Restaurants lose floor staff time to walking. They need a tray delivery robot that carries dishes from the kitchen to the tables, brings empties back, and lets waiters stay with the guests. Staff load it, and guests or staff unload it. It finds its own way, shows and speaks messages on a touch screen, and must notice people, furniture and downward steps. It works indoors on smooth floors that may be wet or greasy, gets drinks spilled on it, and is wiped down daily with detergent.

The maker is a mid-sized equipment firm that assembles and tests in-house. It buys from the usual suppliers of metal, plastic, rubber and electronic parts: cutting, machining, pressing, welding, casting, moulding, printing and finishing.

| Need | Target or limit |
|---|---|
| Load | three trays, 10 kg each |
| Each level takes | a 415 × 305 mm serving tray, dishes 180 mm high |
| Tray surfaces above floor | 250 to 950 mm |
| Screen centre above floor | 1,050 to 1,350 mm |
| Overall height | 1,550 mm at most |
| Turning on the spot | within a 750 mm circle |
| Mass, empty | 45 kg at most |
| Speed, loaded | at least 1.0 m/s |
| Floor | 5° ramps; 10 mm sills, both directions |
| Stop from full speed, loaded, level | within 0.8 m, also by the stop button |
| Stop button | must work without software |
| Running time on one charge | 10 h |
| Enclosure | IP20, with spills kept off the electronics |
| Volume | 3,000 a year |
| Build cost | 2,500 dollars at most |

**Design reasoning**

Axes: x runs rearward from the drive axle, y to the right, z up from the floor.

**1. What a full robot asks of the floor**
I allow 39 kg empty, so 69 kg or 677 N loaded. A 5° ramp takes 677 × sin 5° = 59 N. Rolling resistance at 2% adds 14 N, making 73 N. Starting at 0.8 m/s² on the level takes 69 × 0.8 + 14 = 69 N. Grip on wet tiles is the scarce thing, so I plan for a friction of about 0.5.

**2. Turning in 750 mm puts the drive axle in the middle**
Two independently driven wheels on the base's centre line turn it on the spot. With a 558 × 524 mm rounded base, the furthest corner is 326 mm from the centre, a 652 mm circle. An axle 190 mm further back would be simpler to suspend, but the nose would then sweep about 970 mm. Four sprung swivel castors stand at x ±190, y ±162.

**3. The payload must press the tyres**
Separate springs on the drive wheels would give a fixed force. At 77 N a tyre, the loaded ramp would need a friction of 73 / 154 = 0.47, which leaves nothing for grease. So each drive wheel shares a rocker with a front castor. The pivot is 117 mm ahead of the axle and the trailing castor touches 165 mm ahead, so the tyre takes 48 / 165 = 29% of the pivot load. The payload adds 294 × 0.70 × 0.29 / 2 = 30 N a tyre. From an estimated 77 N empty that gives about 107 N, and the ramp needs only 0.34.

The rocker swings −4° to +5°, which is 8 mm down and 10 mm up at the axle. Rubber buffers end the travel and an oil damper calms it. The rocker's joints are symmetrical, so one A380 die casting serves both sides. That saves a die, and the cost aim decides it.

**4. Gearless hub motors**
A geared motor inboard of the tyre would compete with the rocker for the 95 mm between tyre and battery cradle. A hub motor fits inside the 173 mm wheel. Rated 6 N m gives 2 × 6 / 0.0865 = 139 N against 73 N. At 132 rpm it runs 1.2 m/s.

The fixed C45 axle has 17 mm journals for 6003 bearings and a 9 mm bore for the leads. A threefold shock of 330 N acts 31 mm from the clamp: 10 N m, or about 27 MPa across the flats. The tyre is NBR, which stands kitchen fat.

**5. Stopping with no software**
Either stop button drops two relays, which take the drives off the battery and put the motors on a 1 ohm resistor. That costs far less than two friction brakes, but it drags and does not lock: too little, as the stopping distance below shows. A switch in the service lid frees the wheels for pushing.

**6. A flat chassis that everything bolts to**
The bottom plate is 6.35 mm 6061-T6, thick enough for M5 threads. As a beam between pivots and rear castors, with 570 N in the middle, it sees 570 × 332 / 4 = 47 N m. Beside the axles 216 mm of width remains between the openings, so the stress there is at most 33 MPa. Six posts carry a 4.76 mm deck for the mast. A welded frame would need machining afterwards to place the pivots.

The battery lies low in the centre: 25.2 V × 35 Ah = 882 Wh. At a budgeted 55 W mean, that is 16 h. A 24 Ah pack aged to 80% would last only 8.8 h, and posts, dampers and motion board leave no room for a larger case. So the cells are dense: 7 × 7 of 5 Ah, size 21700, take 163 × 135 × 71 mm in nested rows, inside a case of 176 × 140 × 104 mm.

Empty, a forward push of some 30 N at the head may lift the rear castors, as the weight then hangs 94 mm behind the rockers' pivots. So two plastic feet are screwed under the nose, 133 mm ahead of those pivots. They end 15 mm above the floor, or 13 mm under load, which clears a 10 mm sill. They land after about 7° of lean, when the centre of mass, which I put at 0.4 m up, has come 49 mm forward. That leaves a lever of 94 + 133 − 49 = 178 mm, and it takes 383 × 0.178 / 1.2 = 57 N to push the robot over. With the whole loaded weight on the feet, the plate's strips beside the driver's opening see at most 339 N × 75 mm = 25 N m where they are 19 mm wide, or 200 MPa, and yield at 240. That is at rest: a sudden landing can double it, so the strips need stiffeners before release.

**7. Two leaning pillars**
A single rear column would cantilever every tray and close the back. Two side pillars hold each tray at both edges. They lean back 8.5°, which sets the head about 130 mm behind where upright pillars would, so the front of the top tray stays open from above.

A rearward push at the head tips a loaded robot at roughly 677 × 0.235 / 1.23 = 129 N, which bounds the mast's load. Each foot then sees about 64 N m, or 630 N on each of four M6 screws. Tightened to 6 kN, each holds 900 N by friction at 0.15. Each pillar is an extruded core between a die-cast foot and shoulder. Dowels locate them, one in a hole and its partner in a slot, so that hole spacing may vary.

**8. Trays that clean in one wipe**
Each tray is a moulded dish over a moulded pan, with two 20 × 10 mm aluminium rails between. The worst case is 10 kg at the front edge of the top tray. Each rail sees 49 N × 330 mm = 16 N m, or 65 MPa at its screw hole, against a yield of 240. The upper two trays share one pan, which saves a mould.

**9. Spills and sight**
The base's top is a basin with a curb round its service opening and two drains through the floor. A lidar looks out of a 28 mm slot in the nose. Two floor sensors look down through the same slot for steps, and a depth camera looks up for table edges.

**10. Cables**
Motor leads leave through the axles, with slack for the rocker. Power, stop circuit and data climb the left pillar, the depth camera's USB the right. Plugs in the feet let the mast come off.

**Making, at 3,000 a year**
- Shells: injection-moulded PC-ABS, 2.5 to 3 mm walls with draft. Moulding gives wells, bosses and hooks in one shot; thermoforming would need them added.
- Plates and brackets: laser cut, bent where needed. No press tools to repay.
- Rockers, drums, side plates, feet, shoulders: die cast, machined only at fits, threads and joints.
- Posts, rails, blocks: sawn from bar.
- Bought: motor parts, bearings, castors, nose feet, dampers, battery, sensors, display, switches.

**Assembly and service**
1. Build the hub motors on the bench.
2. Fit pivot blocks, rockers, motors (from below), dampers and castors to the plate.
3. Add posts, battery, boards, lidar and nose feet.
4. Lower the skirt over the chassis, then fit deck and upper cover.
5. Bolt on the prewired mast; fit band, arch covers, liners, head and skins.
6. Fit the service lid and trays, then test the stop circuit.

With the lowest tray and the lid off, the battery, power board and motion board come out upward. Driver and lidar come out downward.

**Check against the brief**
- Load: met by calculation at rails and plate; whole robot to be tested.
- Serving tray: met; the smallest dish is 494 × 406 mm inside its lips.
- Dish height: met, 201 mm at the tightest level.
- Tray heights: met, 322 to 824 mm.
- Screen centre: met, 1,226 mm.
- Overall height: met, 1,375 mm.
- Turning circle: met, 652 mm.
- Mass: met as drawn, 39 kg; wheel brakes, stiffeners and any ballast must stay within the 6 kg left.
- Speed: met, 1.2 m/s on the level.
- Ramp: met for force; wet grip to be tested. Braking at 1.3 m/s² downhill needs a friction of about 0.63, so on ramps, which its map marks, the controller keeps to 0.6 m/s and brakes at 0.5 m/s². That takes 69 × 0.5 + 59 − 14 = 80 N, a friction of 0.37, and 0.36 m. Uphill it starts at 0.3 m/s², which takes 69 × 0.3 + 73 = 94 N, a friction of 0.44.
- Sill: to be tested on dry floors. On slippery ones I expect it to be missed, as a loaded robot may stall when backing over 10 mm; most weight lies on the castors. This stays open. Pivot blocks and lidar slot leave no room for castor wheels that are large enough, so it must take sills at a slow run, its speed set by trial on a greasy sill, loaded and both ways. If that fails, blocks and slot must move to admit larger castors.
- Stopping: 1.2² / (2 × 1.3) = 0.55 m under control, met. By button with dead controllers I estimate up to 1.1 m: missed. Each drive wheel needs a spring-applied brake with a hand release, in place of the resistor, as both at once could lift the rear castors; it must close with the relays, meet 0.8 m and hold on the ramp. Only 4 mm lies between wheel and rocker, so its room must still be found, and an empty robot's stop tested.
- Stop without software: met on the level; on a ramp it rolls on: missed.
- Running time: to be tested. The 55 W budget gives 16 h from a new battery and 12.8 h at 80% capacity. Holding the wheel brakes open will take some 10 W more, which leaves the aged one 25.2 × 35 × 0.8 / 65 = 10.9 h.
- IP20 and spills: to be tested.
- Daily wiping: not shown. Detergent can crack PC-ABS at screws and hooks, so a resistant grade must be chosen and tried with the detergents allowed.
- Noticing people, furniture and steps: to be tested ahead, where the floor is seen to 0.8 m and stopping takes 0.55 m. Missed behind, where nothing looks: it needs rear sensors before it may reverse by itself.
- Cost: not costed; parts and labour must be priced before release. The shared rocker, shared pan and laser-cut sheet serve it; the wheel brakes and the denser pack add to it.

Two more dangers: switched off, it rolls on a ramp, so it must park on the level until it has those brakes. Empty, a forward push of some 30 N at the head may lift the rear castors. The feet under the nose must stop it there from falling on someone, but beyond about 57 N it still goes over; push tests, empty and loaded, must prove them. What push it has to stand is still to be asked of the buyer; for more than 57 N it needs ballast low at the rear.

The model that follows doesn't have the wheel brakes or the bottom plate's stiffeners yet. They hold up its release, and so do the push tests and the sill trial; the rocker's die must wait for that trial and for the brakes.

design.py (build123d, millimetres) builds the pieces and their assembly, and ends with product, the parts list, where each made piece names the folder of its shop programs. Its other words: bodies: what moves as one, the first standing still; joins: how the copies of a body hold; joints: a tree, each at 0 in the pose drawn; holds_by: the pair that keeps a setting, or hand, or load; stops: copies that meet at the end of a range; loops: pins that close a linkage; rolls: how it runs on the floor; springs: their two ends; order: each copy with the way it comes from, and how far; show: about six seconds of the product at work; along: threaded on before the wire is fixed; carries: the load of its use; yearly: how many are made in a year; spec: the ratings, loads, sizes and flows of such a product; drives: what moves each axis; tools: tool points with their payload; harnesses: wires and cables with their ends, holds and runs, cut to length. Part 1 of 4:

FILE: design.py
"""Restaurant tray delivery robot: a two-wheel base on rockers, two leaning pillars, three trays and a screen head. It drives toward -x."""
import functools
import math

from build123d import *


SIDES = (-1, 1)  # left, right
CORNERS = ((-1, -1), (-1, 1), (1, -1), (1, 1))
WALL, SKIN, SEAM = 2.5, 3, 0.4  # dark shells, white skins, gap between shells
DRAFT, EDGE_R = math.tan(math.radians(1)), 4

# Base: a rounded square with bulging ends; rows are (height, half length, half width)
SKIRT = ((25, 279, 262), (156, 265, 249))
COVER = ((156, 263, 248.5), (250, 250, 239.7))
FLOOR_GAP, WAIST, RIM = SKIRT[0][0], SKIRT[1][0], COVER[1][0]
END_R, CORNER_Y = 900, 150
SLOT_Z, SLOT_BACK, SLOT_END = 128, -188, -112  # lidar slot: its floor, its back wall in the middle and at the sides
SLOT_R, HEM_R, SCOOP_R = 12, 2, 10  # blends: the slot's ends, the skirt's lower edge, the floor of the camera's scoop
BASIN_Z, BASIN_RIM, BASIN_SLOPE = 208, 10, 14
EYE, EYE_TILT, EYE_SIZE = (-233, 0, 240), 45, (74, 24)  # depth camera's window
POD_Z, POD_BACK = 259, -182
SCOOP = ((0, 47, 16, 10), (24, 84, 50, 44))  # a tub with a sill under the window; rows are (out from the window, half width, down to the sill, corner radius)
BAND_Z, BAND_NOSE, BAND_CHIN = 255, 241, -1  # top edge, height of the front corner, x of the lower front corner
LIGHT_W, LIGHT_H = 256, 10
PANEL_Z, PANEL_SIZE, PANEL_X = 104, (96, 52), 250  # rear recess
MARK_Y, MARK_SIZE = 105, 35  # a shallow square field beside it
HATCH_Y = 110  # the opening in the skirt's ledge
SERVICE, CURB_H = (380, 236, 20, (14, 0)), 6  # the lidded opening in the basin's floor, and the curb that keeps spills out of it
LID_Z, LID_SCREWS = BASIN_Z + CURB_H, [(110 * i, 100 * j) for i, j in CORNERS]
PLINTH, PLINTH_X, PLINTH_Y = (89, 48, 5), -11, 208  # as high as the curb, round each pillar's foot and inside its liner
DRAINS = [(108, 142 * s) for s in SIDES]  # from the basin's floor down through the bottom plate

# Mast: x runs across a pillar and z along it; rows are (height, outer half width, inner half width)
LEAN, MAST_X, PILLAR_W = 8.5, -43, 100
LOW, MIDDLE, HIGH = (238, 210), (252, 224), (230, 204)
JOGS = ((398, *LOW), (429, *MIDDLE), (966, *MIDDLE), (999, *HIGH))
FLARE_Z, FLARE_Y, SOFFIT_R = 262, 178, 14
SHOULDER_Z, ARCH_Z, ARCH_Y, SOFFIT_Z = 1108, 1170, 130, 1092
STUB_Z, SKIN_END = 300, 1096  # seams of the white skin
BELLY = (1072, 1086)  # underside of the arch below the head, front and rear
MAST = Pos(MAST_X, 0, 0) * Rot(0, LEAN, 0)

# Trays: z = 0 is the underside of the pan
WIDE_TRAY, NARROW_TRAY = (510, 436, 112), (500, 412, 60)  # length, width, corner radius
TRAY_H, LIP_H, LIP_GAP = 15, 10, 12  # the lips end LIP_GAP short of the corners' arcs
RIDGE_PITCH, RIDGE_H = 9, 0.8
DRIP_Z, PAN_H, PAN_INSET = 8.5, TRAY_H - WALL, 3.2  # the top's edge hangs down round the pan's rim
SLEEVE = (12, 5.8, 3.5)  # lets a screw clamp metal to metal through a shell
PROUD = SLEEVE[2] - WALL
ROW = 23  # the two rows of holes in a pillar, from its middle
TRAY_LEVELS, EAR_DROP = (288, 516, 796), 21  # the carriers' screws along the pillar, and how far under the pan they lie
RAIL, RAIL_Y = (420, 20, 10), 150
RAIL_HOLES = tuple(-17 + 2 * ROW * k for k in range(4))  # each tray takes the next pair
CARRIER_W, RIB_T, RIB_PITCH = 80, 1.2, 60
TOP_SCREWS, PAN_SCREWS = [(150 * i, 125 * j) for i, j in CORNERS], [(190 * i, RAIL_Y * j) for i, j in CORNERS]

# Head: x runs back from the glass, z up the screen
HEAD_SIZE, HEAD_R, HEAD_TILT = (192, 292), 42, 15
BEZEL_D, BACK_D = 50, 66
HEAD = Pos(46, 0, 1234) * Rot(0, HEAD_TILT, 0)
NECK = ((BACK_D, 85), (112, 79), (137, 34))  # corners of the rear housing's plan, under the brow
BROW = ((BACK_D, 88), (117, 83), (144, 35))
NECK_TOP, NECK_SLOPE, CREASE_Z, CREASE_SLOPE = 114, 13, 22, 31
SCREEN, SCREEN_Z, LCD = (136, 218), -8, (143, 228)
BEZEL_RIM, GLASS_GAP, GLASS_TAPE = 4, 0.8, 0.4
GRILLE, GRILLE_PITCH, GRILLE_L, GRILLE_SLOT, GRILLE_RINGS = (27, 41), 4.4, 32, 2.2, 4
FACE_CAMERA = (-50, 124)
HEAD_STOP_Z, NECK_SCREW_Y = -8, 57
CEILING_X, SHELF_Z = 172, 1296  # the marker camera and its shelf
MIC_X, MIC_ROW, GASKET_T = 16.5, -5.5, 1  # the board under the bezel's top wall, its row of microphones, and the foam between
MIC_PORTS = [(16 * (k - 2.5), MIC_ROW) for k in range(6)]  # on the board
MAIN_X, MAIN_Z, SPEAKER_X, SPEAKER_Y, CAMERA_X = 14, -51, 22, 84, 10  # seats in the bezel
SPEAKER_EARS, CAMERA_EARS = 43, 9
DISPLAY_PLUG_Y = 50  # in line with the computer module
BACK_SCREWS, BACK_SEAT = [(79 * s, z) for s in SIDES for z in (-102, 98)], 26
HEAD_SCREWS, BRACKET_X, EAR_Z = [(y * s, z) for s in SIDES for y, z in ((50, -42), (39, 60))], 70, -6
HATCH = (56, 80, 8, (0, -8))  # for the cables, through the bracket and the head's back

# Mast frame
CORE_Z, CORE_W, LAND_Y = (438, 957), 88, 234.5
WEB, RIB_H = 4, 13.5
FOOT = ((212, LOW[1] + WALL), (392, LOW[1] + WALL), (436, LAND_Y), (500, LAND_Y))  # height, inner face
SHOULDER = ((896, LAND_Y), (958, LAND_Y), (1004, HIGH[1] + WALL), (1111, HIGH[1] + WALL))
FOOT_BOLTS, FOOT_LAP, SHOULDER_LAP = (226, 248), (455, 485), (912, 942)
TONGUE_Z, SKIN_SCREWS, HOOKS = 312, (350, 1047), (550, 660, 770, 870)
HOOK_X, HOOK_Y = 39.5, 237  # the ridge in the core that the skin's hooks catch
BEAM_Z, BEAM_H, BEAM_W = 1096, 16, 58
DOWEL, DOWEL_TIGHT, DOWEL_SLIP, DOWEL_OUT = (3, 10), 2.98, 3.03, 4.5  # pressed into one piece, it stands so far into the next
DOWEL_SLOT = 4  # length of the slot that takes the second dowel of a pair
FOOT_DOWEL, LAP_DOWELS, BEAM_DOWEL = 257.5, (sum(FOOT_LAP) / 2, sum(SHOULDER_LAP) / 2), (17, BEAM_Z + 3)
FOOT_PAIR, SHOULDER_PAIRS = (ROW, LAND_Y, LAP_DOWELS[0]), ((ROW, LAND_Y, LAP_DOWELS[1]), (BEAM_DOWEL[0], SHOULDER[-1][1], BEAM_DOWEL[1]))  # where the dowels enter, at x and -x
ARCH_SCREW_Y, HEAD_FOOT_Y = 165, 32
SPARE_HOLES = [(i * ROW, z) for i in SIDES for z in (*SHOULDER_LAP, 1021)] + [(0, 888), (0, 1034)]
SPARE_SLOTS = (613, 683, 872)

# Chassis
PLATE_Z, PLATE_T, THIN_T, THICK_T, DECK_Z = 30, 6.35, 1.52, 4.76, 188
ALU_BEND = 1.5  # inner radius of bent aluminium, in thicknesses
PLATE_TOP, DECK_TOP = PLATE_Z + PLATE_T, DECK_Z + THICK_T
BATTERY, PAD, PAD_FREE, PAD_T = (176, 140, 104), (40, 120, 8), 10, 6.7  # the foam pad is squeezed by a third, and then presses with some 140 N
BATTERY_Z = PLATE_TOP + THIN_T
HANDLE_X, HANDLE = 72, (20, 72, 22)  # a webbing loop at each end of the pack's top
PACK_SOCKET, GAUGE_SOCKET = ((HANDLE_X, 55 * s, BATTERY[2]) for s in (1, -1))
CLAMP_Z, CRADLE_Y, CRADLE_L, FLANGE = BATTERY_Z + BATTERY[2] + PAD_T, BATTERY[1] / 2 + 1 + THIN_T, 120, 20
POST_D = 18
POSTS = [(52 * i, 228 * j) for i, j in CORNERS] + [(i * ((BATTERY[0] + POST_D) / 2 + 0.5), 0) for i in SIDES]  # the middle two are the battery's end stops
SKIRT_SCREWS = [(88 * i, 228 * j) for i, j in CORNERS]
CLAMP_SCREWS, CRADLE_SCREWS = [(45 * i, 83 * j) for i, j in CORNERS], [(96 * i, 40 * j) for i, j in CORNERS]
SOLE_SCREWS = [(x, y) for x in (-52, 28) for y in (168, 186)]
COVER_SCREWS = [(x, 192 * s) for s in SIDES for x in (-36, 12)]
ROOF_SCREWS, ROOF_T = [(-170, 0), (-136, -140), (-136, 140)], 2
LIGHT_X, LIGHT_FOOT = 236, 2
LIDAR_X, LIDAR_Z, LIDAR_HOLES = -228, 98, (30, 40)
LIDAR_SPAN, LIDAR_FEET = 80, [(LIDAR_X + 12 * i, 53 * j) for i, j in CORNERS]
PANEL_FEET = [(PANEL_X - 20, 40 * s) for s in SIDES]
NOSE_FEET, NOSE_FOOT = [(-250, 90 * s) for s in SIDES], (25, 15, 5)  # they land when the robot tips forward: diameter, height, thickness under the screw's head
PANEL_SCREWS = [(58 * i, PANEL_Z + 18 * j) for i, j in CORNERS]
CONTROLS = {"charge": (-32, PANEL_Z + 8), "stop": (0, PANEL_Z - 4), "power": (32, PANEL_Z + 8)}
PANEL_HOLE = 16.2  # for 16 mm switches and a GX16 socket
EYE_FEET, DEPTH_CAMERA = [(-115, 28 * s) for s in SIDES], (80, 20, 20)
GROMMETS, GROMMET_D, CABLE_X, MOUNT_H = [(-4, 119 * s) for s in SIDES], 30, -11, 3.6
LIDAR_SOCKET, DEPTH_SOCKET, MARKER_SOCKET = (27, 0, 12), (-30, 0, -20), (0, 14, 9.5)  # on the units
FLOOR_EYE, FLOOR_TILT, FLOOR_SENSOR, FLOOR_EARS = (-208, 80, 165.5), 22, (34, 14, 9), 11  # through the lidar's slot they see the floor from 0.2 to 0.8 m ahead
FLOOR_FEET, FLOOR_SOCKET, FLOOR_BRACKET_W = (-116, -102), (0, FLOOR_SENSOR[1] / 2, -3.5), 30
RESISTOR, RESISTOR_HOLES, RESISTOR_AT = (60, 24, 12), 50, (52, -91)  # the brake's, on the bottom plate
RELEASE_AT, RELEASE_D, RELEASE_CASE = (182, -30), 12, (29, 19, 20)  # the switch in the service lid that frees the wheels for pushing
RELEASE_TABS, RELEASE_PIVOT, RELEASE_TILT = [(x, 5.25 * s) for s in SIDES for x in (-9.5, 0)], 7.8, 12

# Sprung castors: the wheel trails on a link that squeezes a polyurethane block
CASTOR_AT, CASTOR_D, CASTOR_H, CASTOR_TRAIL, CASTOR_HOLES = (190, 162), 64, 85, 25, 46
CASTOR_AXLE, LINK_PIVOT, LINK_SWING = (CASTOR_TRAIL, 0, CASTOR_D / 2 - CASTOR_H), (-14, 0, -45), 9  # 9 degrees are 6 at the wheel
BLOCK_D, BLOCK_L, BLOCK_Z = 16, 18, -27
SEAT_SPAN, SEAT_W, SEAT_FEET, SEAT_TURN = 126, 50, (82, 15), 35  # for the rear pair

# Hub motors: z runs outward from the middle of the tyre
TRACK, WHEEL_R, TYRE_W = 380, 86.5, 45
DRUM_R, DRUM_BORE, DRUM_FACE, RIM_CIRCLE = 71.8, 64, -20, 67.6
BEARING = (17, 35, 10)  # 6003, sealed on both sides
BEARING_Z, BEARING_SEAT = (-24, 9), BEARING[1] - 0.02  # N7: the outer rings turn under the load
WAVE_WASHER_OD, WAVE_WASHER_ID, WAVE_WASHER_T, WAVE_WASHER_HIGH = 24, 17.2, 0.25, 0.9  # it preloads the bearings, and is 1.7 high when free
AXLE_END, AXLE_BORE, AXLE_FLATS, SEAT_D, SEAT_FLAT, COLLAR_D = -74, 9, 14, 20, 8.6, 22
STACK, MAGNET_W = 22, 24
LEAD_SLOT = (7, -11, 0)  # width, from, to
COIL_R, ENCODER_LEAD_R = 41.5, 23  # where the leads begin
SLOTS, COIL_END = 27, 3.5
HALL_SLOTS, HALL_R, HALL_T = (3, 6, 9), (46, 57), 1.2  # every third slot: 120 electrical degrees apart
MOTOR_BUNDLE = 6.8
ENCODER_Z, HUB_FACE = 3, 7.5  # the faces that the encoder's head and ring lie on

# Rockers: each carries a hub motor and a front castor, so that the payload presses the tyres too and the castor's spring serves both.
# The pivot lies so far ahead that the rear castors stay down up to 2.6 m/s2 with 30 kg aboard; the origin lies on the axle
ARM_Y, ARM_W, ARM_TAIL, ARM_TOP = 139, 39, 86, 20
ARM_WALL, ARM_RIB, CAST_DRAFT = 4.7, 3, math.tan(math.radians(1.2))
HUMP, HUMP_X = 10, (24, 44)  # over the axle: height, half length of the top and of the foot
NIP, SEAT_R, CAST_STOCK = 0.05, 3.05, 0.5  # the cap closes on the rocker once it has nipped the axle by so much
JOINT_Z = NIP - AXLE_FLATS / 2
ARM_LOW = JOINT_Z - CAST_STOCK
NOSE, NOSE_Z = (58, 104), CASTOR_H - WHEEL_R  # it takes the castor on either side, so that left and right are one casting
NOSE_HOLES = [(i * CASTOR_HOLES / 2 - CASTOR_AT[0], j * CASTOR_HOLES) for i in SIDES for j in (-1, 0, 1)]
PIVOT_BLOCK, PIN_D, BUSH_D, PIN_AHEAD = (50, 30, 25), 10, 12, 14
PIVOT = (-117, PLATE_TOP + PIVOT_BLOCK[2] / 2 - WHEEL_R)
FORK_GAP, FORK_ROOT, FORK_TIP = 32.8, PIVOT[1] + 16, PIVOT[1] - 10.5
CAP, CAP_X = (64, 40, 15), 9  # its tail carries the damper
CAP_SCREWS, BLOCK_SCREWS = [(15 * i, 13 * j) for i, j in CORNERS], [(x, 8 * s) for x in (-1, 18) for s in SIDES]
DAMPER_X, DAMPER_Z, DAMPER_L, DAMPER_STROKE = 33, WHEEL_R - (AXLE_FLATS + CAP[2]) / 2, 104, (-12, 16)  # lower eye, eye to eye as drawn
EYE_D, EYE_W, SPACER_L, LUG = 6, 16, 4, (32, 16, 20)
DAMPER_Y, LUG_SCREWS = ARM_Y - CAP[1] / 2 - SPACER_L - EYE_W / 2, [(10 * s, 0) for s in SIDES]
COIL_D, COIL_WIRE, COIL_SEAT = 19.6, 1.6, 15  # the damper's spring, and its seats from the eyes
ROD_X, ROD_D, ROD_L = 62, 8, 130
ROD_SLOT = (20, 10, 4.5, (ROD_X + 1, 0))  # in the rocker, round the rod's sweep
ROD_NUT, JAM_NUT, STOP_WASHER = 6.8, 4, (24, 8.4, 2)  # heights of the M8 nuts above and below the plate, and the washer at the top
DROOP, BUMP = 4, 5  # degrees of the rocker: wheel and castor part by 13 and 16 in height
BUFFER_D, BUFFER_BORE, DROOP_L, BUMP_L, BUMP_Z = 22, 7.6, 49, 20, 120

# Boards: size, and holes for M3 or 2.9 screws
PCB_T, STANDOFF_D, STANDOFF_H = 1.6, 4.2, 10
BAY_PCB, MOTION_PCB, MAIN_PCB, MIC_PCB, LIGHT_PCB = (86, 156), (100, 80), (168, 78), (100, 22), (16, 244)
BAY_X, BAY_WALLS, BAY_SCREWS = 155, (88, 166, 60), [(55 * i, 72 * j) for i, j in CORNERS]  # the trays of power board and driver
LIGHT_PLUG, LIGHT_HOLES = (-3, 60), [(0, 80 * s) for s in SIDES]

PITCH = {3: 0.5, 4: 0.7, 5: 0.8, 6: 1, 8: 1.25}
CLEAR = {3: 3.4, 4: 4.5, 5: 5.5, 6: 6.6, 8: 8.4}
SHRINK_CLEAR = {4: 5.2, 5: 6}  # holes far apart in skirt and pans leave room for the mouldings' shrinkage
CLINCH = {5: (6.4, 8.7, 2), 6: (8.7, 11, 4)}  # self-clinching nuts: shank, body, height
UP, DOWN = (0, 0, 1), (0, 0, -1)


def tan(degrees):
    return math.tan(math.radians(degrees))


def spot(place, x=0, y=0, z=0):
    """Where a point of a placed frame lies."""
    return tuple((place * Pos(x, y, z)).position)


def way(place, x=0, y=0, z=0):
    """Where a direction of a placed frame points."""
    return tuple(Vector(spot(place, x, y, z)) - place.position)


def mirrored(half):
    """A whole outline from its half on the side of +x."""
    return [*half, *((-p[0], *p[1:]) for p in reversed(half))]


def outline(corners):
    """A flat face within corners (x, y) or (x, y, radius)."""
    points, turns, edges = [Vector(*c[:2]) for c in corners], [], []
    for k, (corner, p) in enumerate(zip(corners, points)):
        if len(corner) < 3 or corner[2] <= 0:
            turns.append((p, p))
            continue
        back, on = (points[k - 1] - p).normalized(), (points[(k + 1) % len(points)] - p).normalized()
        half = math.radians(back.get_angle(on)) / 2
        reach = corner[2] / math.tan(half)
        turns.append((p + back * reach, p + (back + on).normalized() * corner[2] * (1 / math.sin(half) - 1), p + on * reach))
    for turn, following in zip(turns, turns[1:] + turns[:1]):
        if len(turn) == 3:
            edges.append(Edge.make_three_point_arc(*turn))
        if (following[0] - turn[-1]).length > 1e-6:
            edges.append(Edge.make_line(turn[-1], following[0]))
    face = Face(Wire(edges))
    return face if face.normal_at().Z > 0 else -face


def oblong(width, height, radius=0, at=(0, 0)):
    """Corners of a rounded rectangle."""
    return [(at[0] + i * width / 2, at[1] + j * height / 2, radius) for i, j in ((1, -1), (1, 1), (-1, 1), (-1, -1))]


def prism(plane, corners, start, end):
    return Solid.extrude(plane.offset(start) * outline(corners), plane.z_dir * (end - start))


def blend(plane, *levels):
    """A ruled solid through (offset, corners) on parallel planes."""
    return Solid.make_loft([(plane.offset(at) * outline(corners)).outer_wire() for at, corners in levels], True)


def block(x, y, z):
    return Solid.make_box(abs(x[1] - x[0]), abs(y[1] - y[0]), abs(z[1] - z[0]), Plane((min(x), min(y), min(z))))


def peg(at, along, length, d, end_d=None):
    """A cylinder, or a cone that ends at end_d."""
    plane = Plane(at, z_dir=along)
    return Solid.make_cone(d / 2, end_d / 2, length, plane) if end_d else Solid.make_cylinder(d / 2, length, plane)


def turned(profile):
    """A solid of revolution about z from corners (radius, z)."""
    return Solid.revolve(Plane.XZ * outline(profile), 360, Axis.Z)


def cut(*tools):
    add(list(tools), mode=Mode.SUBTRACT)


def keep(tool):
    add(tool, mode=Mode.INTERSECT)


def folded(plane, line, thickness, start, end, bend=1):
    """Bent sheet that lies to the right of a line of corners; bend is the inner radius, in thicknesses."""
    middle = shifted(line, thickness / 2)
    middle = [middle[0], *((*p, (bend + 0.5) * thickness) for p in middle[1:-1]), middle[-1]]
    return prism(plane, shifted(middle, thickness / 2) + shifted(middle, -thickness / 2)[::-1], start, end)


def hat(span, height, foot, thickness, length, bend=1):
    """A top-hat section along x, standing on z = 0; span and height are inside."""
    return folded(Plane.YZ, mirrored([(span / 2 + thickness + foot, 0), (span / 2, 0), (span / 2, height)]), thickness, -length / 2, length / 2, bend)


def bores(points, d, start=-5, end=300):
    """Upright holes at (x, y)."""
    return [peg((x, y, start), UP, end - start, d) for x, y in points]


def tapped(at, along, d, depth):
    """A blind thread, with its drilled hole three pitches deeper."""
    core, floor = (d - PITCH[d]) / 2, depth + 3 * PITCH[d]
    return Plane(at, z_dir=along) * turned([(0, 0), (d / 2, 0), (d / 2, depth), (core, depth), (core, floor), (0, floor + 0.6 * core)])


def reamed(at, along, d, depth):
    """A blind hole that ends in the drill's point."""
    return Plane(at, z_dir=along) * turned([(0, 0), (d / 2, 0), (d / 2, depth), (0, depth + 0.3 * d)])


def boss(tip, toward_root, length, screw):
    return peg(tip, toward_root, length, 2.2 * screw, 2.2 * screw + 1.2 * DRAFT * length)


def pilot(tip, toward_root, length, screw):
    """The cored hole for a thread-forming screw."""
    return peg(tip, toward_root, length, 0.8 * screw, 0.8 * screw - 1.1 * DRAFT * length)


def flared(plane, size, start, end, slope=DRAFT):
    """A rounded rectangle (width, height, radius, centre) that widens from start to end."""
    grow = slope * abs(end - start)
    return blend(plane, (start, oblong(*size)), (end, oblong(size[0] + 2 * grow, size[1] + 2 * grow, size[2] + grow if size[2] else 0, *size[3:])))


def board_holes(size):
    return [(i * (size[0] / 2 - 5), j * (size[1] / 2 - 5)) for i, j in CORNERS]


def pillar_x(across, z):
    """A corner (x, z) of the side view, on a line along the pillars."""
    return MAST_X + z * tan(LEAN) + across / math.cos(math.radians(LEAN)), z


# Frames that pieces are placed by

WHEELS = [Pos(0, s * TRACK / 2, WHEEL_R) * Rot(-90 * s, 0, 0) for s in SIDES]
ARMS = [Pos(0, s * ARM_Y, WHEEL_R) for s in SIDES]
PIVOTS = [arm * Pos(PIVOT[0], 0, PIVOT[1]) * Rot(90 * s, 0, 0) for s, arm in zip(SIDES, ARMS)]  # z points inward
DAMPERS = [Pos(DAMPER_X, s * DAMPER_Y, DAMPER_Z) for s in SIDES]
DAMPER_PINS = [damper * Pos(0, s * (EYE_W / 2 + SPACER_L), z) * Rot(90 * s, 0, 0) for s, damper in zip(SIDES, DAMPERS) for z in (0, DAMPER_L)]  # z points inward
LUGS = [Pos(DAMPER_X, s * (ARM_Y + (LUG[1] - CAP[1]) / 2), DECK_Z) for s in SIDES]
RODS = [Pos(ROD_X, s * ARM_Y, 0) for s in SIDES]
CASTORS = [Pos(i * CASTOR_AT[0], j * CASTOR_AT[1], CASTOR_H) for i, j in CORNERS]
SEATS = [Pos(CASTOR_AT[0], s * CASTOR_AT[1], PLATE_TOP) * Rot(0, 0, SEAT_TURN * s) for s in SIDES]
BLOCKS = [Pos(PIVOT[0] + PIN_AHEAD, s * ARM_Y, PLATE_TOP) for s in SIDES]
PILLARS = [MAST * Rot(0, 0, 180), MAST]
CARRIERS = [Pos(spot(MAST, z=z)) * Pos(0, 0, EAR_DROP) for z in TRAY_LEVELS]
TRAYS = [carrier * Pos(-x - ROW, 0, PROUD) for carrier, x in zip(CARRIERS, RAIL_HOLES)]
EYE_PLANE = Plane(EYE, x_dir=(0, -1, 0), z_dir=(-tan(EYE_TILT), 0, 1))
DEPTH_EYE = EYE_PLANE.location * Pos(0, 0, -WALL - 1)
FLOOR_PLANE = Plane((FLOOR_EYE[0], 0, FLOOR_EYE[2]), x_dir=(0, -1, 0), z_dir=(-1, 0, -tan(FLOOR_TILT))).location  # on its bracket
FLOOR_BRACKETS = [Pos(0, s * FLOOR_EYE[1], 0) for s in SIDES]
FLOOR_EYES = [bracket * FLOOR_PLANE for bracket in FLOOR_BRACKETS]
BRAKE, RELEASE = Pos(*RESISTOR_AT, PLATE_TOP), Pos(*RELEASE_AT, LID_Z)
REARWARD, OUTWARD, INWARD, FLIP = Plane.YZ.location, Rot(-90, 0, 0), Rot(90, 0, 0), Rot(180, 0, 0)  # where z then points
EARS = Pos(BRACKET_X + THICK_T, 0, EAR_Z) * Rot(0, -HEAD_TILT, 0) * Pos(0, 0, -19)  # the head bracket's upright ears, in the head's frame
PACK = Pos(0, 0, BATTERY_Z)
BAYS = [Pos(BAY_X, 0, PLATE_TOP), Pos(-BAY_X, 0, PLATE_Z - THIN_T)]  # one stands on the plate, the other hangs in it
POWER_BOARD, DRIVER_BOARD = (bay * Pos(0, 0, STANDOFF_H) for bay in BAYS)
MOTION_BOARD = Pos(0, 0, CLAMP_Z + STANDOFF_H)
LIGHT_BOARD = Pos(LIGHT_X, 0, WAIST + LIGHT_FOOT)
MAIN_BOARD = HEAD * Pos(MAIN_X, 0, MAIN_Z) * REARWARD
MIC_SEAT = Plane((MIC_X, 0, HEAD_SIZE[1] / 2 - WALL - DRAFT * (BEZEL_D + 2 + WALL - MIC_X)), (0, 1, 0), (DRAFT, 0, -1)).location  # in the head's frame
MIC_BOARD = HEAD * MIC_SEAT * Pos(0, 0, GASKET_T)
BOARD_SPOTS = [board * Pos(*p) for board, size in ((POWER_BOARD, BAY_PCB), (DRIVER_BOARD, BAY_PCB), (MOTION_BOARD, MOTION_PCB)) for p in board_holes(size)]
CHARGE, REAR_STOP, POWER_KEY = (Pos(PANEL_X, *p) * REARWARD for p in CONTROLS.values())
HEAD_STOP = HEAD * Pos(NECK[2][0], 0, HEAD_STOP_Z) * REARWARD
SPEAKERS = [HEAD * Pos(SPEAKER_X, s * SPEAKER_Y, GRILLE[1]) * Rot(90 - 90 * s, 0, 0) for s in SIDES]
AERIALS = [HEAD * Pos(2 + WALL, 28 * s, -132) * REARWARD for s in SIDES]
FRONT_EYE, TOP_EYE = HEAD * Pos(CAMERA_X, *FACE_CAMERA) * REARWARD, Pos(CEILING_X, 0, SHELF_Z)


# The skin: each body takes the depth by which it lies under the outer surface


def plan(rows, z, inset=0):
    """The base's outline at height z, as a wire: straight sides, round corners, bulging ends."""
    (z0, *low), (z1, *high) = rows
    x, y = (a + (b - a) * (z - z0) / (z1 - z0) - inset for a, b in zip(low, high))
    r = y - CORNER_Y
    angle = math.asin(CORNER_Y / (END_R - r))
    centre = x - END_R + (END_R - r) * math.cos(angle)
    a, b, c = ((centre + r * math.cos(t), CORNER_Y + r * math.sin(t)) for t in (angle, angle / 2 + math.pi / 4, math.pi / 2))
    edges = []
    for s in SIDES:
        at = lambda p, i, j: Vector(s * i * p[0], s * j * p[1], z)
        edges += [Edge.make_three_point_arc(at(c, 1, -1), at(b, 1, -1), at(a, 1, -1)), Edge.make_three_point_arc(at(a, 1, -1), at((x, 0), 1, 1), at(a, 1, 1)),
                  Edge.make_three_point_arc(at(a, 1, 1), at(b, 1, 1), at(c, 1, 1)), Edge.make_line(at(c, 1, 1), at(c, -1, 1))]
    return Wire(edges)


def base_body(rows, z0, z1, inset=0, top_inset=None):
    return Solid.make_loft([plan(rows, z0, inset), plan(rows, z1, inset if top_inset is None else top_inset)], True)


def skirt_body(depth=0):
    """The lower base with the lidar slot; under the skin it runs out at the bottom."""
    wedge = lambda back: [(-300, -300), (SLOT_END + 18 + back, -300), (SLOT_BACK + back, -40, 60), (SLOT_BACK + back, 40, 60), (SLOT_END + 18 + back, 300), (-300, 300)]
    with BuildPart() as slot:
        add(blend(Plane.XY, (SLOT_Z - depth, wedge(depth)), (WAIST + 1, wedge(depth + 1.5))))
        fillet([e for e in slot.edges().group_by(Axis.Z)[0] if abs(e.center().Y) < 299 and e.center().X > -299], SLOT_R + depth)
    with BuildPart() as body:
        add(base_body(SKIRT, FLOOR_GAP - depth, WAIST - depth, depth))
        if not depth:
            fillet(body.edges().group_by(Axis.Z)[0], HEM_R)
        cut(slot.part)
        mouth = [e for e in body.edges() if slot.part.shell().distance_to(e @ 0.5) < 0.01 and plan(SKIRT, (e @ 0.5).Z, depth).distance_to(e @ 0.5) < 0.1]
        fillet(mouth, EDGE_R - depth)
    return body.part


def cover_body(depth=0):
    """The upper base: nose, basin with its plinths, camera pod and scoop."""
    pod = lambda half, back: [(-300, -half), (back, -half, 22 - depth), (back, half, 22 - depth), (-300, half)]
    grow = 0.3 * depth
    with BuildPart() as scoop:
        add(blend(Plane.XY, *((out - depth, oblong(2 * (half + grow), 2 * (sill + grow) + 30, r + grow, (0, 15))) for out, half, sill, r in SCOOP)))
        fillet(scoop.edges().group_by(Axis.Z)[0], SCOOP_R + depth)
    arch = lambda front, rear, y: [(x, s * (y - depth - back)) for s in SIDES
                                   for x, back in ((front - 8 + depth, 14), (front + depth / 2, 0), (rear - depth / 2, 0), (rear + 8 - depth, 14))[::-s]]
    with BuildPart() as hump:
        add(blend(Plane.XY, (BASIN_Z - 10, pod(84 - depth, POD_BACK - depth)), (POD_Z - depth, pod(54 - depth, POD_BACK - 20 - depth))))
        fillet([e for e in hump.edges().group_by(Axis.Z)[-1] if e.center().X > -299], EDGE_R - depth)
        keep(base_body(COVER, WAIST, POD_Z + 5, 6 + depth))
    with BuildPart() as body:
        add(base_body(COVER, WAIST - depth, RIM - depth, depth))
        add(blend(Plane.XY, (WAIST + 1, arch(-128, -8, 248)), (214 - depth / 2, arch(-102, -48, 247)), (230 - depth / 2, arch(-96, -58, 238))))  # wheel arches
        cut(base_body(COVER, BASIN_Z - depth, RIM + 1, BASIN_RIM + BASIN_SLOPE - depth, BASIN_RIM - depth))
        fillet(body.edges().group_by(Axis.Z)[-1], EDGE_R - depth)
        add(hump.part)
        add([flared(Plane.XY, (PLINTH[0] - 2 * depth, PLINTH[1] - 2 * depth, PLINTH[2] - depth, (PLINTH_X, s * PLINTH_Y)), LID_Z - depth, BASIN_Z - 5) for s in SIDES])
        cut(EYE_PLANE * scoop.part)
    return body.part


def pillar_line(column, depth, start, end, radius=14):
    """Corners (y, z) up a pillar's outer (column 1) or inner (column 2) face, moved outward by depth."""
    rows = [(JOGS[0][column], start), *((row[column], row[0]) for row in JOGS), (JOGS[-1][column], end)]
    return shifted([rows[0], *((*p, radius) for p in rows[1:-1]), rows[-1]], depth)


def shifted(line, by):
    """An open line of corners, moved to its right; its radii follow."""
    points, out = [Vector(*c[:2]) for c in line], []
    for k, (corner, p) in enumerate(zip(line, points)):
        a, b = (p - points[k - 1] if k else points[1] - p).normalized(), (points[k + 1] - p if k + 1 < len(line) else p - points[k - 1]).normalized()
        q = p + Vector(a.Y + b.Y, -a.X - b.X) * (by / (1 + a.dot(b)))
        out.append((q.X, q.Y, *(r + by * math.copysign(1, a.cross(b).Z) for r in corner[2:])))
    return out


def arch_line(depth, start):
    """Corners (y, z) over the shoulders and the top of the arch."""
    return shifted(mirrored([(HIGH[0] + DRAFT * (SKIN_END - start), start), (HIGH[0] - DRAFT * (SHOULDER_Z - SKIN_END), SHOULDER_Z, 18), (ARCH_Y, ARCH_Z, 20)]), -depth)


def cradle_line(depth):
    """Corners (y, z) of the dip in the arch's front that the head's chin lies in."""
    half = [(0, 1081), (97, 1081, 42), (102, 1140, 30), (124, 1172), (130, 1182)]
    return shifted(mirrored(half[:0:-1])[::-1], depth)


def arch_body(depth=0):
    with BuildPart() as dip:
        add(prism(Plane.YZ, cradle_line(depth), -PILLAR_W, 0))
        keep(MAST.inverse() * HEAD * block((-100, BACK_D + SEAM + depth), (-200, 200), (-300, 100)))
    with BuildPart() as body:
        add(prism(Plane.YZ, arch_line(depth, BELLY[0] - depth), -PILLAR_W / 2 - depth, PILLAR_W / 2 + depth))
        cut(dip.part)
    return body.part


def head_outline(inset):
    return oblong(HEAD_SIZE[0] - 2 * inset, HEAD_SIZE[1] - 2 * inset, HEAD_R - inset)


def bezel_body(depth=0):
    lean = DRAFT * BEZEL_D
    if depth:
        return blend(Plane.YZ, (2 + depth, head_outline(lean + depth)), (BEZEL_D + 2 + depth, head_outline(depth)))
    return blend(Plane.YZ, (0, head_outline(lean + 1.5)), (1.5, head_outline(lean)), (BEZEL_D, head_outline(0)))


def back_body(depth=0):
    return blend(Plane.YZ, (BEZEL_D - depth, head_outline(depth)), (BEZEL_D + 2, head_outline(depth + 0.03)), (BACK_D - 5 - depth / 3, head_outline(1 + depth)),
                 (BACK_D - 1.5 - 0.8 * depth, head_outline(2 + 0.8 * depth)), (BACK_D - depth, head_outline(5 + depth / 2)))


def neck_body(depth=0):
    """The faceted rear housing of the head, with its overhanging brow."""
    def around(half):
        line = [(half[0][0] - depth, half[0][1]), (*half[1], 14), (*half[2], 14)]
        return shifted([*((p[0], -p[1], *p[2:]) for p in line), *line[::-1]], -depth)

    def above(z, slope):
        return prism(Plane.XZ, [(BACK_D - 20, z - 20 * tan(slope)), (BACK_D + 100, z + 100 * tan(slope)), (BACK_D + 100, 250), (BACK_D - 20, 250)], -120, 120)

    with BuildPart() as body:
        add(prism(Plane.XY, around(BROW), 0, 160))
        keep(above(CREASE_Z + depth, CREASE_SLOPE))
        add(prism(Plane.XY, around(NECK), -80, 100))
        cut(above(NECK_TOP - depth, NECK_SLOPE))
        top = body.faces().sort_by(Axis.Z)[-1]
        fillet([e for e in top.edges() if e.center().X > BACK_D + 1], 6 - depth)
        cut(HEAD.inverse() * MAST * block((-150, 150), (-150, 150), (ARCH_Z - 100, ARCH_Z + SEAM - depth)))
    return body.part


def tray_outline(size, inset):
    return oblong(size[0] - 2 * inset, size[1] - 2 * inset, size[2] - inset)


def pan_body(size, depth=0):
    return blend(Plane.XY, (depth, tray_outline(size, 22)), (DRIP_Z + 0.7 * depth, tray_outline(size, PAN_INSET + 0.3 + depth)), (PAN_H + depth, tray_outline(size, PAN_INSET + depth)))


def lip_gaps(size):
    """What is taken from the rim at the four corners, between the lips."""
    gap = lambda i, j, grow: oblong(2 * (size[2] + LIP_GAP + grow), 2 * (size[2] + LIP_GAP + grow), 0, (i * size[0] / 2, j * size[1] / 2))
    return [blend(Plane.XY, (TRAY_H, gap(i, j, -6)), (TRAY_H + LIP_H + 3, gap(i, j, 2))) for i, j in CORNERS]


# Shells of the base


def skirt_wells(depth):
    """The four wells that reach from the skirt's ledge down to the bottom plate, and the two downpipes that pass through it."""
    feet = [*((*p, PLATE_TOP) for p in SKIRT_SCREWS), *((*p, PLATE_Z - 3 - WALL + depth) for p in DRAINS)]
    return [peg((x, y, z + WALL - depth), UP, WAIST - z - 0.4 * depth, 12 + 2 * depth, 16.6 + 2 * depth) for x, y, z in feet]


def skirt_hatch(top):
    half = [(-120, -HATCH_Y, 12), (-72, -HATCH_Y, 8), (-72, -239, 8), (72, -239, 8), (72, -200, 8), (84, -170, 8), (84, -HATCH_Y, 8), (212, -HATCH_Y, 12)]
    return prism(Plane.XY, half + [(x, -y, r) for x, y, r in half[::-1]], WAIST - 4, top)


def make_skirt():
    ledge_screws = [*ROOF_SCREWS, *((LIGHT_X, y) for _, y in LIGHT_HOLES)]
    with BuildPart() as room:
        add(skirt_body(WALL))
        cut(*skirt_wells(WALL), *(boss((x, y, WAIST - 8), UP, 7, 2.9) for x, y in ledge_screws))
    with BuildPart() as mark:
        add(flared(Plane.YZ, (MARK_SIZE, MARK_SIZE, 4, (MARK_Y, PANEL_Z)), 250, 280))
        cut(base_body(SKIRT, FLOOR_GAP, WAIST, 0.5))
    with BuildPart() as skirt:
        add(skirt_body())
        cut(room.part, *skirt_wells(0))
        cut(skirt_hatch(WAIST + 1))
        cut(*bores(SKIRT_SCREWS, SHRINK_CLEAR[4], end=PLATE_TOP + 5), *bores([(LIDAR_X, 0)], 52), *(pilot((x, y, WAIST), DOWN, 8.5, 2.9) for x, y in ledge_screws))
        cut(flared(Plane.YZ, (*PANEL_SIZE, 10, (0, PANEL_Z)), PANEL_X + 10, 280), mark.part)
    return skirt.part


def light_notch(play):
    half = LIGHT_W / 2 + play
    return prism(Plane.YZ, mirrored([(half + 1, WAIST - LIGHT_H), (half, WAIST + LIGHT_H + play, 3)]), LIGHT_X - 10, 300)


def service_outline(grow):
    """The service opening, as (length, width, radius, centre), grown all round."""
    return SERVICE[0] + 2 * grow, SERVICE[1] + 2 * grow, SERVICE[2] + grow, SERVICE[3]


def wells(points, floor, top, depth=0):
    """Counterbores for M4 screws in a shell, or the cups round them."""
    return [peg((*p, floor + WALL - depth), UP, top - floor - WALL + depth, 8.6 + 1.8 * depth, 9.4 + 1.8 * depth) for p in points]


def spouts(depth=0):
    """The basin's drains, or the pipes round them; they end over the skirt's downpipes."""
    return [peg((*p, WAIST + 1), UP, BASIN_Z - WAIST - 0.8 * depth, 10 + 1.8 * depth, 12 + 1.8 * depth) for p in DRAINS]


def make_top_cover():
    sole = DECK_TOP + THICK_T
    with BuildPart() as cover:
        add(cover_body())
        cut(cover_body(WALL))
        add([*wells(COVER_SCREWS, sole, LID_Z - 1, WALL), *spouts(WALL), flared(Plane.XY, service_outline(WALL), LID_Z, BASIN_Z - 1)])
        cut(*wells(COVER_SCREWS, sole, LID_Z + 2), *spouts(), flared(Plane.XY, SERVICE, BASIN_Z - WALL - 1, LID_Z + 1))
        cut(*bores(COVER_SCREWS, CLEAR[4]), light_notch(SEAM), *cover_openings())
    return cover.part


def make_service_lid():
    """It lies on the curb and carries the release switch; battery, power and motion boards, fuse, switches, depth camera and floor sensors are changed through it"""
    with BuildPart() as lid:
        add(flared(Plane.XY, service_outline(2 * WALL + 1), LID_Z + WALL, BASIN_Z + SEAM))
        fillet(lid.edges().group_by(Axis.Z)[-1], WALL)
        cut(flared(Plane.XY, service_outline(WALL + 1), LID_Z, BASIN_Z))
        add([flared(Plane.XY, (RIB_T, SERVICE[1] - 6, 0, (RIB_PITCH * (k + 0.5), 0)), LID_Z - 5.5, LID_Z + 0.5) for k in range(-2, 3)])
        add(wells(LID_SCREWS, DECK_TOP, LID_Z + 1, WALL))
        cut(*wells(LID_SCREWS, DECK_TOP, LID_Z + WALL + 1), *bores(LID_SCREWS, CLEAR[4]), *bores([RELEASE_AT], RELEASE_D + 0.2))
        add(RELEASE * block((RELEASE_D / 2 - 0.7, RELEASE_D), (-0.8, 0.8), (0, WALL)))  # keys the release switch
    return lid.part


def cover_openings():
    """For the pillars' feet, and for the depth camera's view."""
    return [*(flared(Plane.XY, (82, 31, 3, (PLINTH_X, s * 216)), BASIN_Z, RIM + 2) for s in SIDES), flared(Plane.XY, (11, EYE_SIZE[0] - 12, 4, EYE[:2]), EYE[2] - 10, POD_Z)]


def band_profile():
    """The band's side view: it turns up into the pillars."""
    half = PILLAR_W / 2
    top = lambda across: spot(MAST, across, 0, STUB_Z)[::2]
    return [(BAND_CHIN, WAIST + SEAM, 12), (300, WAIST + SEAM), (300, BAND_Z), (*pillar_x(half + 0.3, BAND_Z), 14), top(half - 0.3), top(0.3 - half), (*pillar_x(-half - 0.4, BAND_NOSE), 12)]


def tongue(depth=0):
    """The joggled end of the band that is screwed to a foot, under the pillar's skin."""
    y, z = FOOT[0][1] + RIB_H + depth, STUB_Z - 4 + depth
    return [(y, z), (LOW[0] - 1, z), (LOW[0] - 1, STUB_Z - 1), (y + 2.8, STUB_Z - 1, 1), (y + 2.3, TONGUE_Z + 8), (y + 0.25, TONGUE_Z + 8)]


def make_band(drilled=True):
    with BuildPart() as tab:
        add(prism(Plane.YZ, tongue(), -40, 40))
        keep(prism(Plane.XZ, mirrored([(34, STUB_Z - 5), (32, TONGUE_Z + 9)]), -300, 0))
        if drilled:
            cut(*(peg((i * ROW, 220, TONGUE_Z), (0, 1, 0), 12, CLEAR[4]) for i in SIDES))
    with BuildPart() as band:
        add(base_body(COVER, WAIST - 5, STUB_Z + 20, -SKIN - 0.3))
        cut(base_body(COVER, WAIST - 10, STUB_Z + 30, -0.3))
        keep(prism(Plane.XZ, band_profile(), -300, 300))
        cut(light_notch(SEAM))
        add([place * tab.part for place in PILLARS])
    return band.part


def make_light_diffuser():
    with BuildPart() as diffuser:
        add(base_body(COVER, WAIST, WAIST + 2 * LIGHT_H, -SKIN - 0.3))
        keep(light_notch(0))
        cut(base_body(COVER, WAIST + LIGHT_FOOT, WAIST + 2 * LIGHT_H, 0.2, -2.8))
        cut(*bores([(LIGHT_X, y) for _, y in LIGHT_HOLES], 3.2), *bores([spot(LIGHT_BOARD, *LIGHT_PLUG)[:2]], 8))
    return diffuser.part


def make_rear_panel():
    with BuildPart() as panel:
        add(flared(Plane.YZ, (PANEL_SIZE[0] + 5, PANEL_SIZE[1] + 5, 12.5, (0, PANEL_Z)), 275, PANEL_X - 1))
        keep(base_body(SKIRT, FLOOR_GAP, WAIST, WALL + SEAM))
        add(prism(Plane.YZ, oblong(130, PANEL_SIZE[1] + 10, 6, (0, PANEL_Z)), PANEL_X - WALL, PANEL_X))
        cut(flared(Plane.YZ, (*PANEL_SIZE, 10, (0, PANEL_Z)), PANEL_X, 280))
        cut(*(peg((PANEL_X - 5, *p), (1, 0, 0), 6, PANEL_HOLE) for p in CONTROLS.values()), *(peg((PANEL_X - 5, *p), (1, 0, 0), 6, CLEAR[3]) for p in PANEL_SCREWS))
    return panel.part


def make_slot_roof():
    with BuildPart() as roof:
        extrude(Face(plan(COVER, WAIST, WALL + 0.8)), ROOF_T, UP)
        cut(prism(Plane.XY, [(SLOT_END + 4, -300), (300, -300), (300, 300), (SLOT_END + 4, 300), (SLOT_END + 4, 125), (-155, 70, 10), (-155, -70, 10), (SLOT_END + 4, -125)], 0, 200))
        cut(*bores(ROOF_SCREWS, 3.4))
        view = [(FLOOR_EYE[0] - 60, -33), (FLOOR_EYE[0] - 4, -8, 3), (FLOOR_EYE[0] - 4, 8, 3), (FLOOR_EYE[0] - 60, 33)]
        cut(*(bracket * prism(Plane.XY, view, 0, 200) for bracket in FLOOR_BRACKETS))  # the floor sensors look out here
    return roof.part


def make_nose_window():
    with BuildPart() as window:
        with BuildSketch():
            SlotOverall(*EYE_SIZE)
        extrude(amount=1)
    return window.part


# Shells of the mast; the pillars' pieces are drawn on the right side


def rows(heights, y, d, length=40, along=(0, 1, 0)):
    """Pairs of holes across a pillar."""
    return [peg((i * ROW, y, z), along, length, d) for z in heights for i in SIDES]


def make_pillar_skin():
    start, end, root = STUB_Z + SEAM, SKIN_END - SEAM, MIDDLE[0] - SKIN + 0.5
    hook = [(HOOK_X - 2, root), (HOOK_X - 1.7, HOOK_Y - 4.5), (HOOK_X - 0.6, HOOK_Y - 4.5), (HOOK_X + 0.8, HOOK_Y - 1.3),
            (HOOK_X + 0.8, HOOK_Y - 0.9), (HOOK_X - 0.2, HOOK_Y + 0.1), (HOOK_X - 0.2, root)]  # the barb's back is a 45 degree ramp, which lets go
    posts = [((i * ROW, face[1] + WALL + WEB, z), face[0] - SKIN - face[1] - WALL - WEB) for z, face in zip(SKIN_SCREWS, (LOW, HIGH)) for i in SIDES]
    with BuildPart() as skin:
        add(prism(Plane.YZ, pillar_line(1, 0, start, end) + pillar_line(1, -SKIN, start, end)[::-1], -PILLAR_W / 2, PILLAR_W / 2))
        add([prism(Plane.XY, [(i * x, y) for x, y in hook], z - 6, z + 6) & hook_sides(z) for z in HOOKS for i in SIDES])
        add([boss(tip, (0, 1, 0), length + 0.5, 3.5) for tip, length in posts])
        cut(*(pilot(tip, (0, 1, 0), length, 3.5) for tip, length in posts))
    return skin.part


def hook_sides(z):
    return prism(Plane.YZ, [(230, z - 5), (252, z - 5.5), (252, z + 5.5), (230, z + 5)], -50, 50)


def liner_body(depth=0):
    line = pillar_line(2, 0, 0, SKIN_END + 20 + depth)[1:]
    line = shifted([(FLARE_Y, 180 - depth), (FLARE_Y + 4, FLARE_Z - 4, 8), (LOW[1], FLARE_Z + 2, 5), *line], depth)
    with BuildPart() as body:
        add(prism(Plane.YZ, [*line, (270 + depth, line[-1][1]), (270 + depth, line[0][1])], -PILLAR_W, PILLAR_W))
        keep(prism(Plane.XY, mirrored([(PILLAR_W / 2 - depth - 1.2, 160), (PILLAR_W / 2 - depth + 0.1, 280)]), 0, 1200))
    return body.part


def liner_rim():
    """All that lies outside the liner's open side: the skin, and the basin's wall."""
    line = pillar_line(1, -SKIN - 0.2, STUB_Z, 1200)
    with BuildPart() as rim:
        add(prism(Plane.YZ, [(line[0][0], 100), *line[1:], (320, 1200), (320, 100)], -150, 150))
        add(MAST.inverse() * prism(Plane.YZ, [(196, 110), (228.9, RIM + SEAM), (300, RIM + 3), (300, 110)], -150, 150))
    return rim.part


def liner_seam(gap):
    """The seam between a pillar's liner and the arch's, as two corners (y, z)."""
    z = SOFFIT_Z - SOFFIT_R + 1 + gap
    return [(HIGH[1] - 4, z), (HIGH[1] + 56, z - 2)]


def liner_ends():
    low, high = liner_seam(-SEAM)
    return [prism(Plane.YZ, [(150, low[1] + 2), low, high, (high[0], 1200), (150, 1200)], -80, 80),
            MAST.inverse() * prism(Plane.YZ, [(150, BASIN_Z + 1.2), (260, BASIN_Z - 0.2), (260, 120), (150, 120)], -120, 120)]

def make_liner(side):
    with BuildPart() as liner:
        add(liner_body())
        cut(liner_body(WALL))
        cut(liner_rim())
        cut(*liner_ends())
        cut(*rows(TRAY_LEVELS, 200, SLEEVE[0]), *rows(SKIN_SCREWS, 200, 4), *(peg((x, 200, z), (0, 1, 0), 40, CLEAR[5]) for x, z in SPARE_HOLES))
        cut(*(prism(Plane.XZ, oblong(30, 4, 1.5, (0, z)), -240, -200) for z in SPARE_SLOTS))
        if side < 0:
            mirror(about=Plane.XZ, mode=Mode.REPLACE)
    return liner.part


def make_left_liner():
    return make_liner(-1)


def make_right_liner():
    return make_liner(1)


def soffit_body(depth=0):
    def section(belly):
        line = shifted(mirrored([(HIGH[1], 1060 - depth), (HIGH[1], SOFFIT_Z, SOFFIT_R), (150, SOFFIT_Z, 60), (80, belly, 60)]), depth)
        return [(250 + depth, line[0][1]), *line, (-250 - depth, line[0][1]), (-250 - depth, 1200 + depth), (250 + depth, 1200 + depth)]

    with BuildPart() as body:
        add(blend(Plane.YZ, (-PILLAR_W / 2 - 1, section(BELLY[0])), (PILLAR_W / 2 + 1, section(BELLY[1]))))
        keep(prism(Plane.XZ, mirrored([(PILLAR_W / 2 - depth - 1.6, 1040), (PILLAR_W / 2 - depth + 0.2, 1220)]), -300, 300))
    return body.part


def soffit_ends():
    low, high = liner_seam(0)
    end = MIDDLE[1] + WALL - 0.2  # it passes between the pillars' cores
    under, beside = (low, high, (high[0], 1040), (low[0] - 2, 1040)), ((end, low[1] - 2), (end - 0.7, SHOULDER_Z + 10), (high[0], SHOULDER_Z + 10), (high[0], low[1] - 4))
    return [prism(Plane.YZ, [(s * y, z) for y, z in corners], -80, 80) for s in SIDES for corners in (under, beside)]


def arch_screws():
    return [(i * ROW, j * ARCH_SCREW_Y) for i, j in CORNERS]


def make_arch_liner():
    with BuildPart() as liner:
        add(soffit_body())
        cut(soffit_body(WALL))
        cut(*soffit_ends())
        keep(arch_body(SKIN + 0.2))
        add([peg((*p, BEAM_Z), DOWN, 2, 9, 9.4) for p in arch_screws()])
        cut(*(peg((*p, SOFFIT_Z - 1), UP, 6, 4.6, 4.8) for p in arch_screws()))
    return liner.part


def arch_edges():
    return prism(Plane.XZ, mirrored([(PILLAR_W / 2 + 1, 1040), (PILLAR_W / 2 - 0.8, 1220)]), -300, 300)


def arch_ends():
    return [block((-100, 100), (s * 200, s * 300), (1000, SKIN_END)) for s in SIDES]


def make_arch_cover():
    top = BEAM_Z + BEAM_H
    with BuildPart() as room:
        add(arch_body(SKIN))
        cut(*(boss((*p, top), UP, 45, 4.2) for p in arch_screws()))
    with BuildPart() as cover:
        add(arch_body())
        cut(room.part)
        keep(arch_edges())
        cut(*arch_ends(), *(pilot((*p, top), UP, 31, 4.2) for p in arch_screws()))
        cut(prism(Plane.XY, [(-31.9, -70, 2), (2, -70, 6), (24, -28, 6), (24, 28, 6), (2, 70, 6), (-31.9, 70, 2)], ARCH_Z - SKIN - 0.5, ARCH_Z + 1))  # under the rear housing
    return cover.part


# Trays


def make_pan(size, holes):
    with BuildPart() as pan:
        add(pan_body(size))
        cut(pan_body(size, WALL))
        reach = RAIL_Y - RAIL[1] / 2 - 1
        ribs = [(RIB_T, length, 0, (RIB_PITCH * k, y)) for k in range(-3, 4) for length, y in ((2 * reach, 0), (20, -RAIL_Y - 21), (20, RAIL_Y + 21))]
        ribs.append((RAIL[0] + 20, RIB_T, 0))
        add([flared(Plane.XY, rib, PAN_H, WALL - 0.5) for rib in ribs])
        cut(*bores([(x, s * RAIL_Y) for x in holes for s in SIDES], SLEEVE[0]), *bores(TOP_SCREWS, 4), *bores(PAN_SCREWS, SHRINK_CLEAR[5]))
    return pan.part


def make_narrow_pan():
    return make_pan(NARROW_TRAY, RAIL_HOLES[:2])


def make_wide_pan():
    return make_pan(WIDE_TRAY, RAIL_HOLES[1:])


def make_tray_top(size, ribbed):
    """One wipeable dish: surface, lips and a drip edge that covers the seam to the pan."""
    count = int(size[0] / 2 / RIDGE_PITCH) - 1
    ridge = [(3, TRAY_H - RIDGE_H), (2, TRAY_H), (-2, TRAY_H), (-3, TRAY_H - RIDGE_H)]
    with BuildPart() as rim:
        add(blend(Plane.XY, (DRIP_Z, tray_outline(size, 0)), (TRAY_H + LIP_H, tray_outline(size, 0.4))))
        cut(blend(Plane.XY, *((z, tray_outline(size, inset)) for z, inset in ((DRIP_Z, 2.2), (PAN_H + 0.5, 2.4), (PAN_H + 1, 3.1), (TRAY_H + LIP_H, 2.8)))))
        cut(*lip_gaps(size))
        fillet([e for e in rim.edges().group_by(Axis.Z)[-1] if e.length > LIP_GAP], 1)
    with BuildPart() as top:
        add(prism(Plane.XY, tray_outline(size, 2), PAN_H, TRAY_H + (RIDGE_H / 2 if ribbed else 0)))
        if ribbed:
            crests = [(k * RIDGE_PITCH + x, z + RIDGE_H / 2) for k in range(count, -count - 1, -1) for x, z in ridge]
            keep(prism(Plane.XZ, [(-300, 0), (300, 0), (300, crests[0][1]), *crests, (-300, crests[0][1])], -300, 300))
        add([rim.part, *(boss((*p, WALL), UP, RAIL[2] + 0.5, 3.5) for p in TOP_SCREWS)])
        cut(*(pilot((*p, WALL), UP, RAIL[2], 3.5) for p in TOP_SCREWS))
    return top.part


def make_low_tray():
    return make_tray_top(NARROW_TRAY, True)


def make_middle_tray():
    return make_tray_top(WIDE_TRAY, True)


def make_top_tray():
    return make_tray_top(WIDE_TRAY, False)


# Shells of the head


def grille():
    """An oval of slots: straight in the middle, concentric at both ends."""
    radii = [GRILLE_PITCH * (k - 0.5) for k in range(GRILLE_RINGS, 0, -1)]
    with BuildSketch() as slots:
        with Locations((0, GRILLE_L / 2)):
            for r in radii:
                Circle(r + GRILLE_SLOT / 2)
                Circle(r - GRILLE_SLOT / 2, mode=Mode.SUBTRACT)
        Polygon((0, GRILLE_L / 2), (-30, GRILLE_L / 2 + 12), (-30, -10), (30, -10), (30, GRILLE_L / 2 + 12), align=None, mode=Mode.SUBTRACT)
        mirror(about=Plane.XZ)
        for r in radii:
            with GridLocations(2 * r, 0, 2, 1):
                SlotOverall(GRILLE_L - 3.6 + 0.8 * r, GRILLE_SLOT, rotation=90)
    return Pos(*GRILLE) * slots.sketch


def bezel_screws():
    """(seat, y, z, size) of every screw that goes into the bezel."""
    return [*((MAIN_X, y, MAIN_Z + z, 2.9) for y, z in board_holes(MAIN_PCB)),
            *((SPEAKER_X, i * SPEAKER_Y, GRILLE[1] + j * SPEAKER_EARS, 2.9) for i, j in CORNERS), *((BACK_SEAT, y, z, 2.9) for y, z in BACK_SCREWS),
            *((CAMERA_X, FACE_CAMERA[0] + s * CAMERA_EARS, FACE_CAMERA[1], 2.2) for s in SIDES)]


def make_bezel():
    floor = 2 + WALL
    with BuildPart() as bezel:
        add(bezel_body())
        cut(bezel_body(WALL), prism(Plane.YZ, head_outline(BEZEL_RIM), -1, 2 + GLASS_TAPE))
        cut(prism(Plane.YZ, oblong(LCD[0] + 2, LCD[1] + 2, 1, (0, SCREEN_Z)), 0, 6), peg((0, *FACE_CAMERA), (1, 0, 0), 6, 7.4))
        add([boss((x, y, z), (-1, 0, 0), x - floor + 0.5, d) for x, y, z, d in bezel_screws()])
        cut(*(pilot((x, y, z), (-1, 0, 0), x - floor + 0.5, d) for x, y, z, d in bezel_screws()))
        for s in SIDES:
            extrude(Plane.XZ.offset(s * 91) * grille(), 8, (0, -s, 0), mode=Mode.SUBTRACT)
        add([MIC_SEAT * flared(Plane.XZ, (RIB_T, 4, 0, (s * (MIC_PCB[0] / 2 + RIB_T), 1)), -MIC_PCB[1] / 2, MIC_X - floor + 0.5) for s in SIDES])  # guides of the microphone board
        cut(*(MIC_SEAT * port for port in bores(MIC_PORTS, 1.5, end=1)))
    return bezel.part


GASKET_HOLE = 3


def make_microphone_gasket():
    """Closed-cell foam, adhesive on both sides: it holds the board and seals each microphone to its own port"""
    with BuildPart() as gasket:
        with BuildSketch():
            RectangleRounded(*MIC_PCB, 2)
            with Locations(MIC_PORTS):
                Circle(GASKET_HOLE / 2, mode=Mode.SUBTRACT)
        extrude(amount=GASKET_T)
    return gasket.part


def back_wells(depth):
    return [peg((BACK_SEAT + WALL - depth, y, z), (1, 0, 0), BACK_D - BACK_SEAT - 1, 7 + 1.6 * depth, 8.2 + 1.6 * depth) for y, z in BACK_SCREWS]


def make_head_back():
    with BuildPart() as room:
        add(back_body(WALL))
        cut(*back_wells(WALL), *(boss((BRACKET_X - 12, y, z), (1, 0, 0), 7, 4.2) for y, z in HEAD_SCREWS))
    with BuildPart() as back:
        add(back_body())
        add([boss((BRACKET_X, y, z), (-1, 0, 0), 5, 4.2) for y, z in HEAD_SCREWS])
        add(back_wells(WALL))
        cut(room.part)
        cut(*back_wells(0), *(pilot((BRACKET_X, y, z), (-1, 0, 0), 12.5, 4.2) for y, z in HEAD_SCREWS))
        cut(*(peg((BACK_SEAT - 1, y, z), (1, 0, 0), 5, 3.3) for y, z in BACK_SCREWS), prism(Plane.YZ, oblong(*HATCH), BACK_D - 5, BACK_D + 1))
    return back.part


def neck_wells(depth):
    return [EARS * peg((WALL - depth, s * NECK_SCREW_Y, 0), (1, 0, 0), 70, 6.6 + 1.6 * depth, 8.2 + 1.6 * depth) for s in SIDES]


def make_rear_housing(drilled=True):
    with BuildPart() as room:
        add(neck_body(WALL))
        cut(*neck_wells(WALL))
    with BuildPart() as housing:
        add(neck_body())
        cut(room.part)
        cut(*neck_wells(0))
        cut(*(EARS * peg((-1, s * NECK_SCREW_Y, 0), (1, 0, 0), 5, CLEAR[3]) for s in SIDES))
        if drilled:
            cut(peg((NECK[2][0] - 5, 0, HEAD_STOP_Z), (1, 0, 0), 8, 16.5), HEAD.inverse() * peg((CEILING_X, 0, SHELF_Z), UP, 40, 20))
    return housing.part


# Chassis


def seat_feet():
    return [seat * Pos(j * SEAT_FEET[1], i * SEAT_FEET[0], 0) for seat in SEATS for i, j in CORNERS]


def block_screws():
    return [spot(place, *p)[:2] for place in BLOCKS for p in BLOCK_SCREWS]


def castor_screws():
    return [castor * Pos(i * CASTOR_HOLES / 2, j * CASTOR_HOLES / 2, 0) for castor in CASTORS for i, j in CORNERS]


def bay_screws():
    return [bay * Pos(*p) * side for bay, side in zip(BAYS, (Pos(0, 0, THIN_T), FLIP)) for p in BAY_SCREWS]


def resistor_screws():
    return [spot(BRAKE, s * RESISTOR_HOLES / 2, s * RESISTOR[1] / 4)[:2] for s in SIDES]
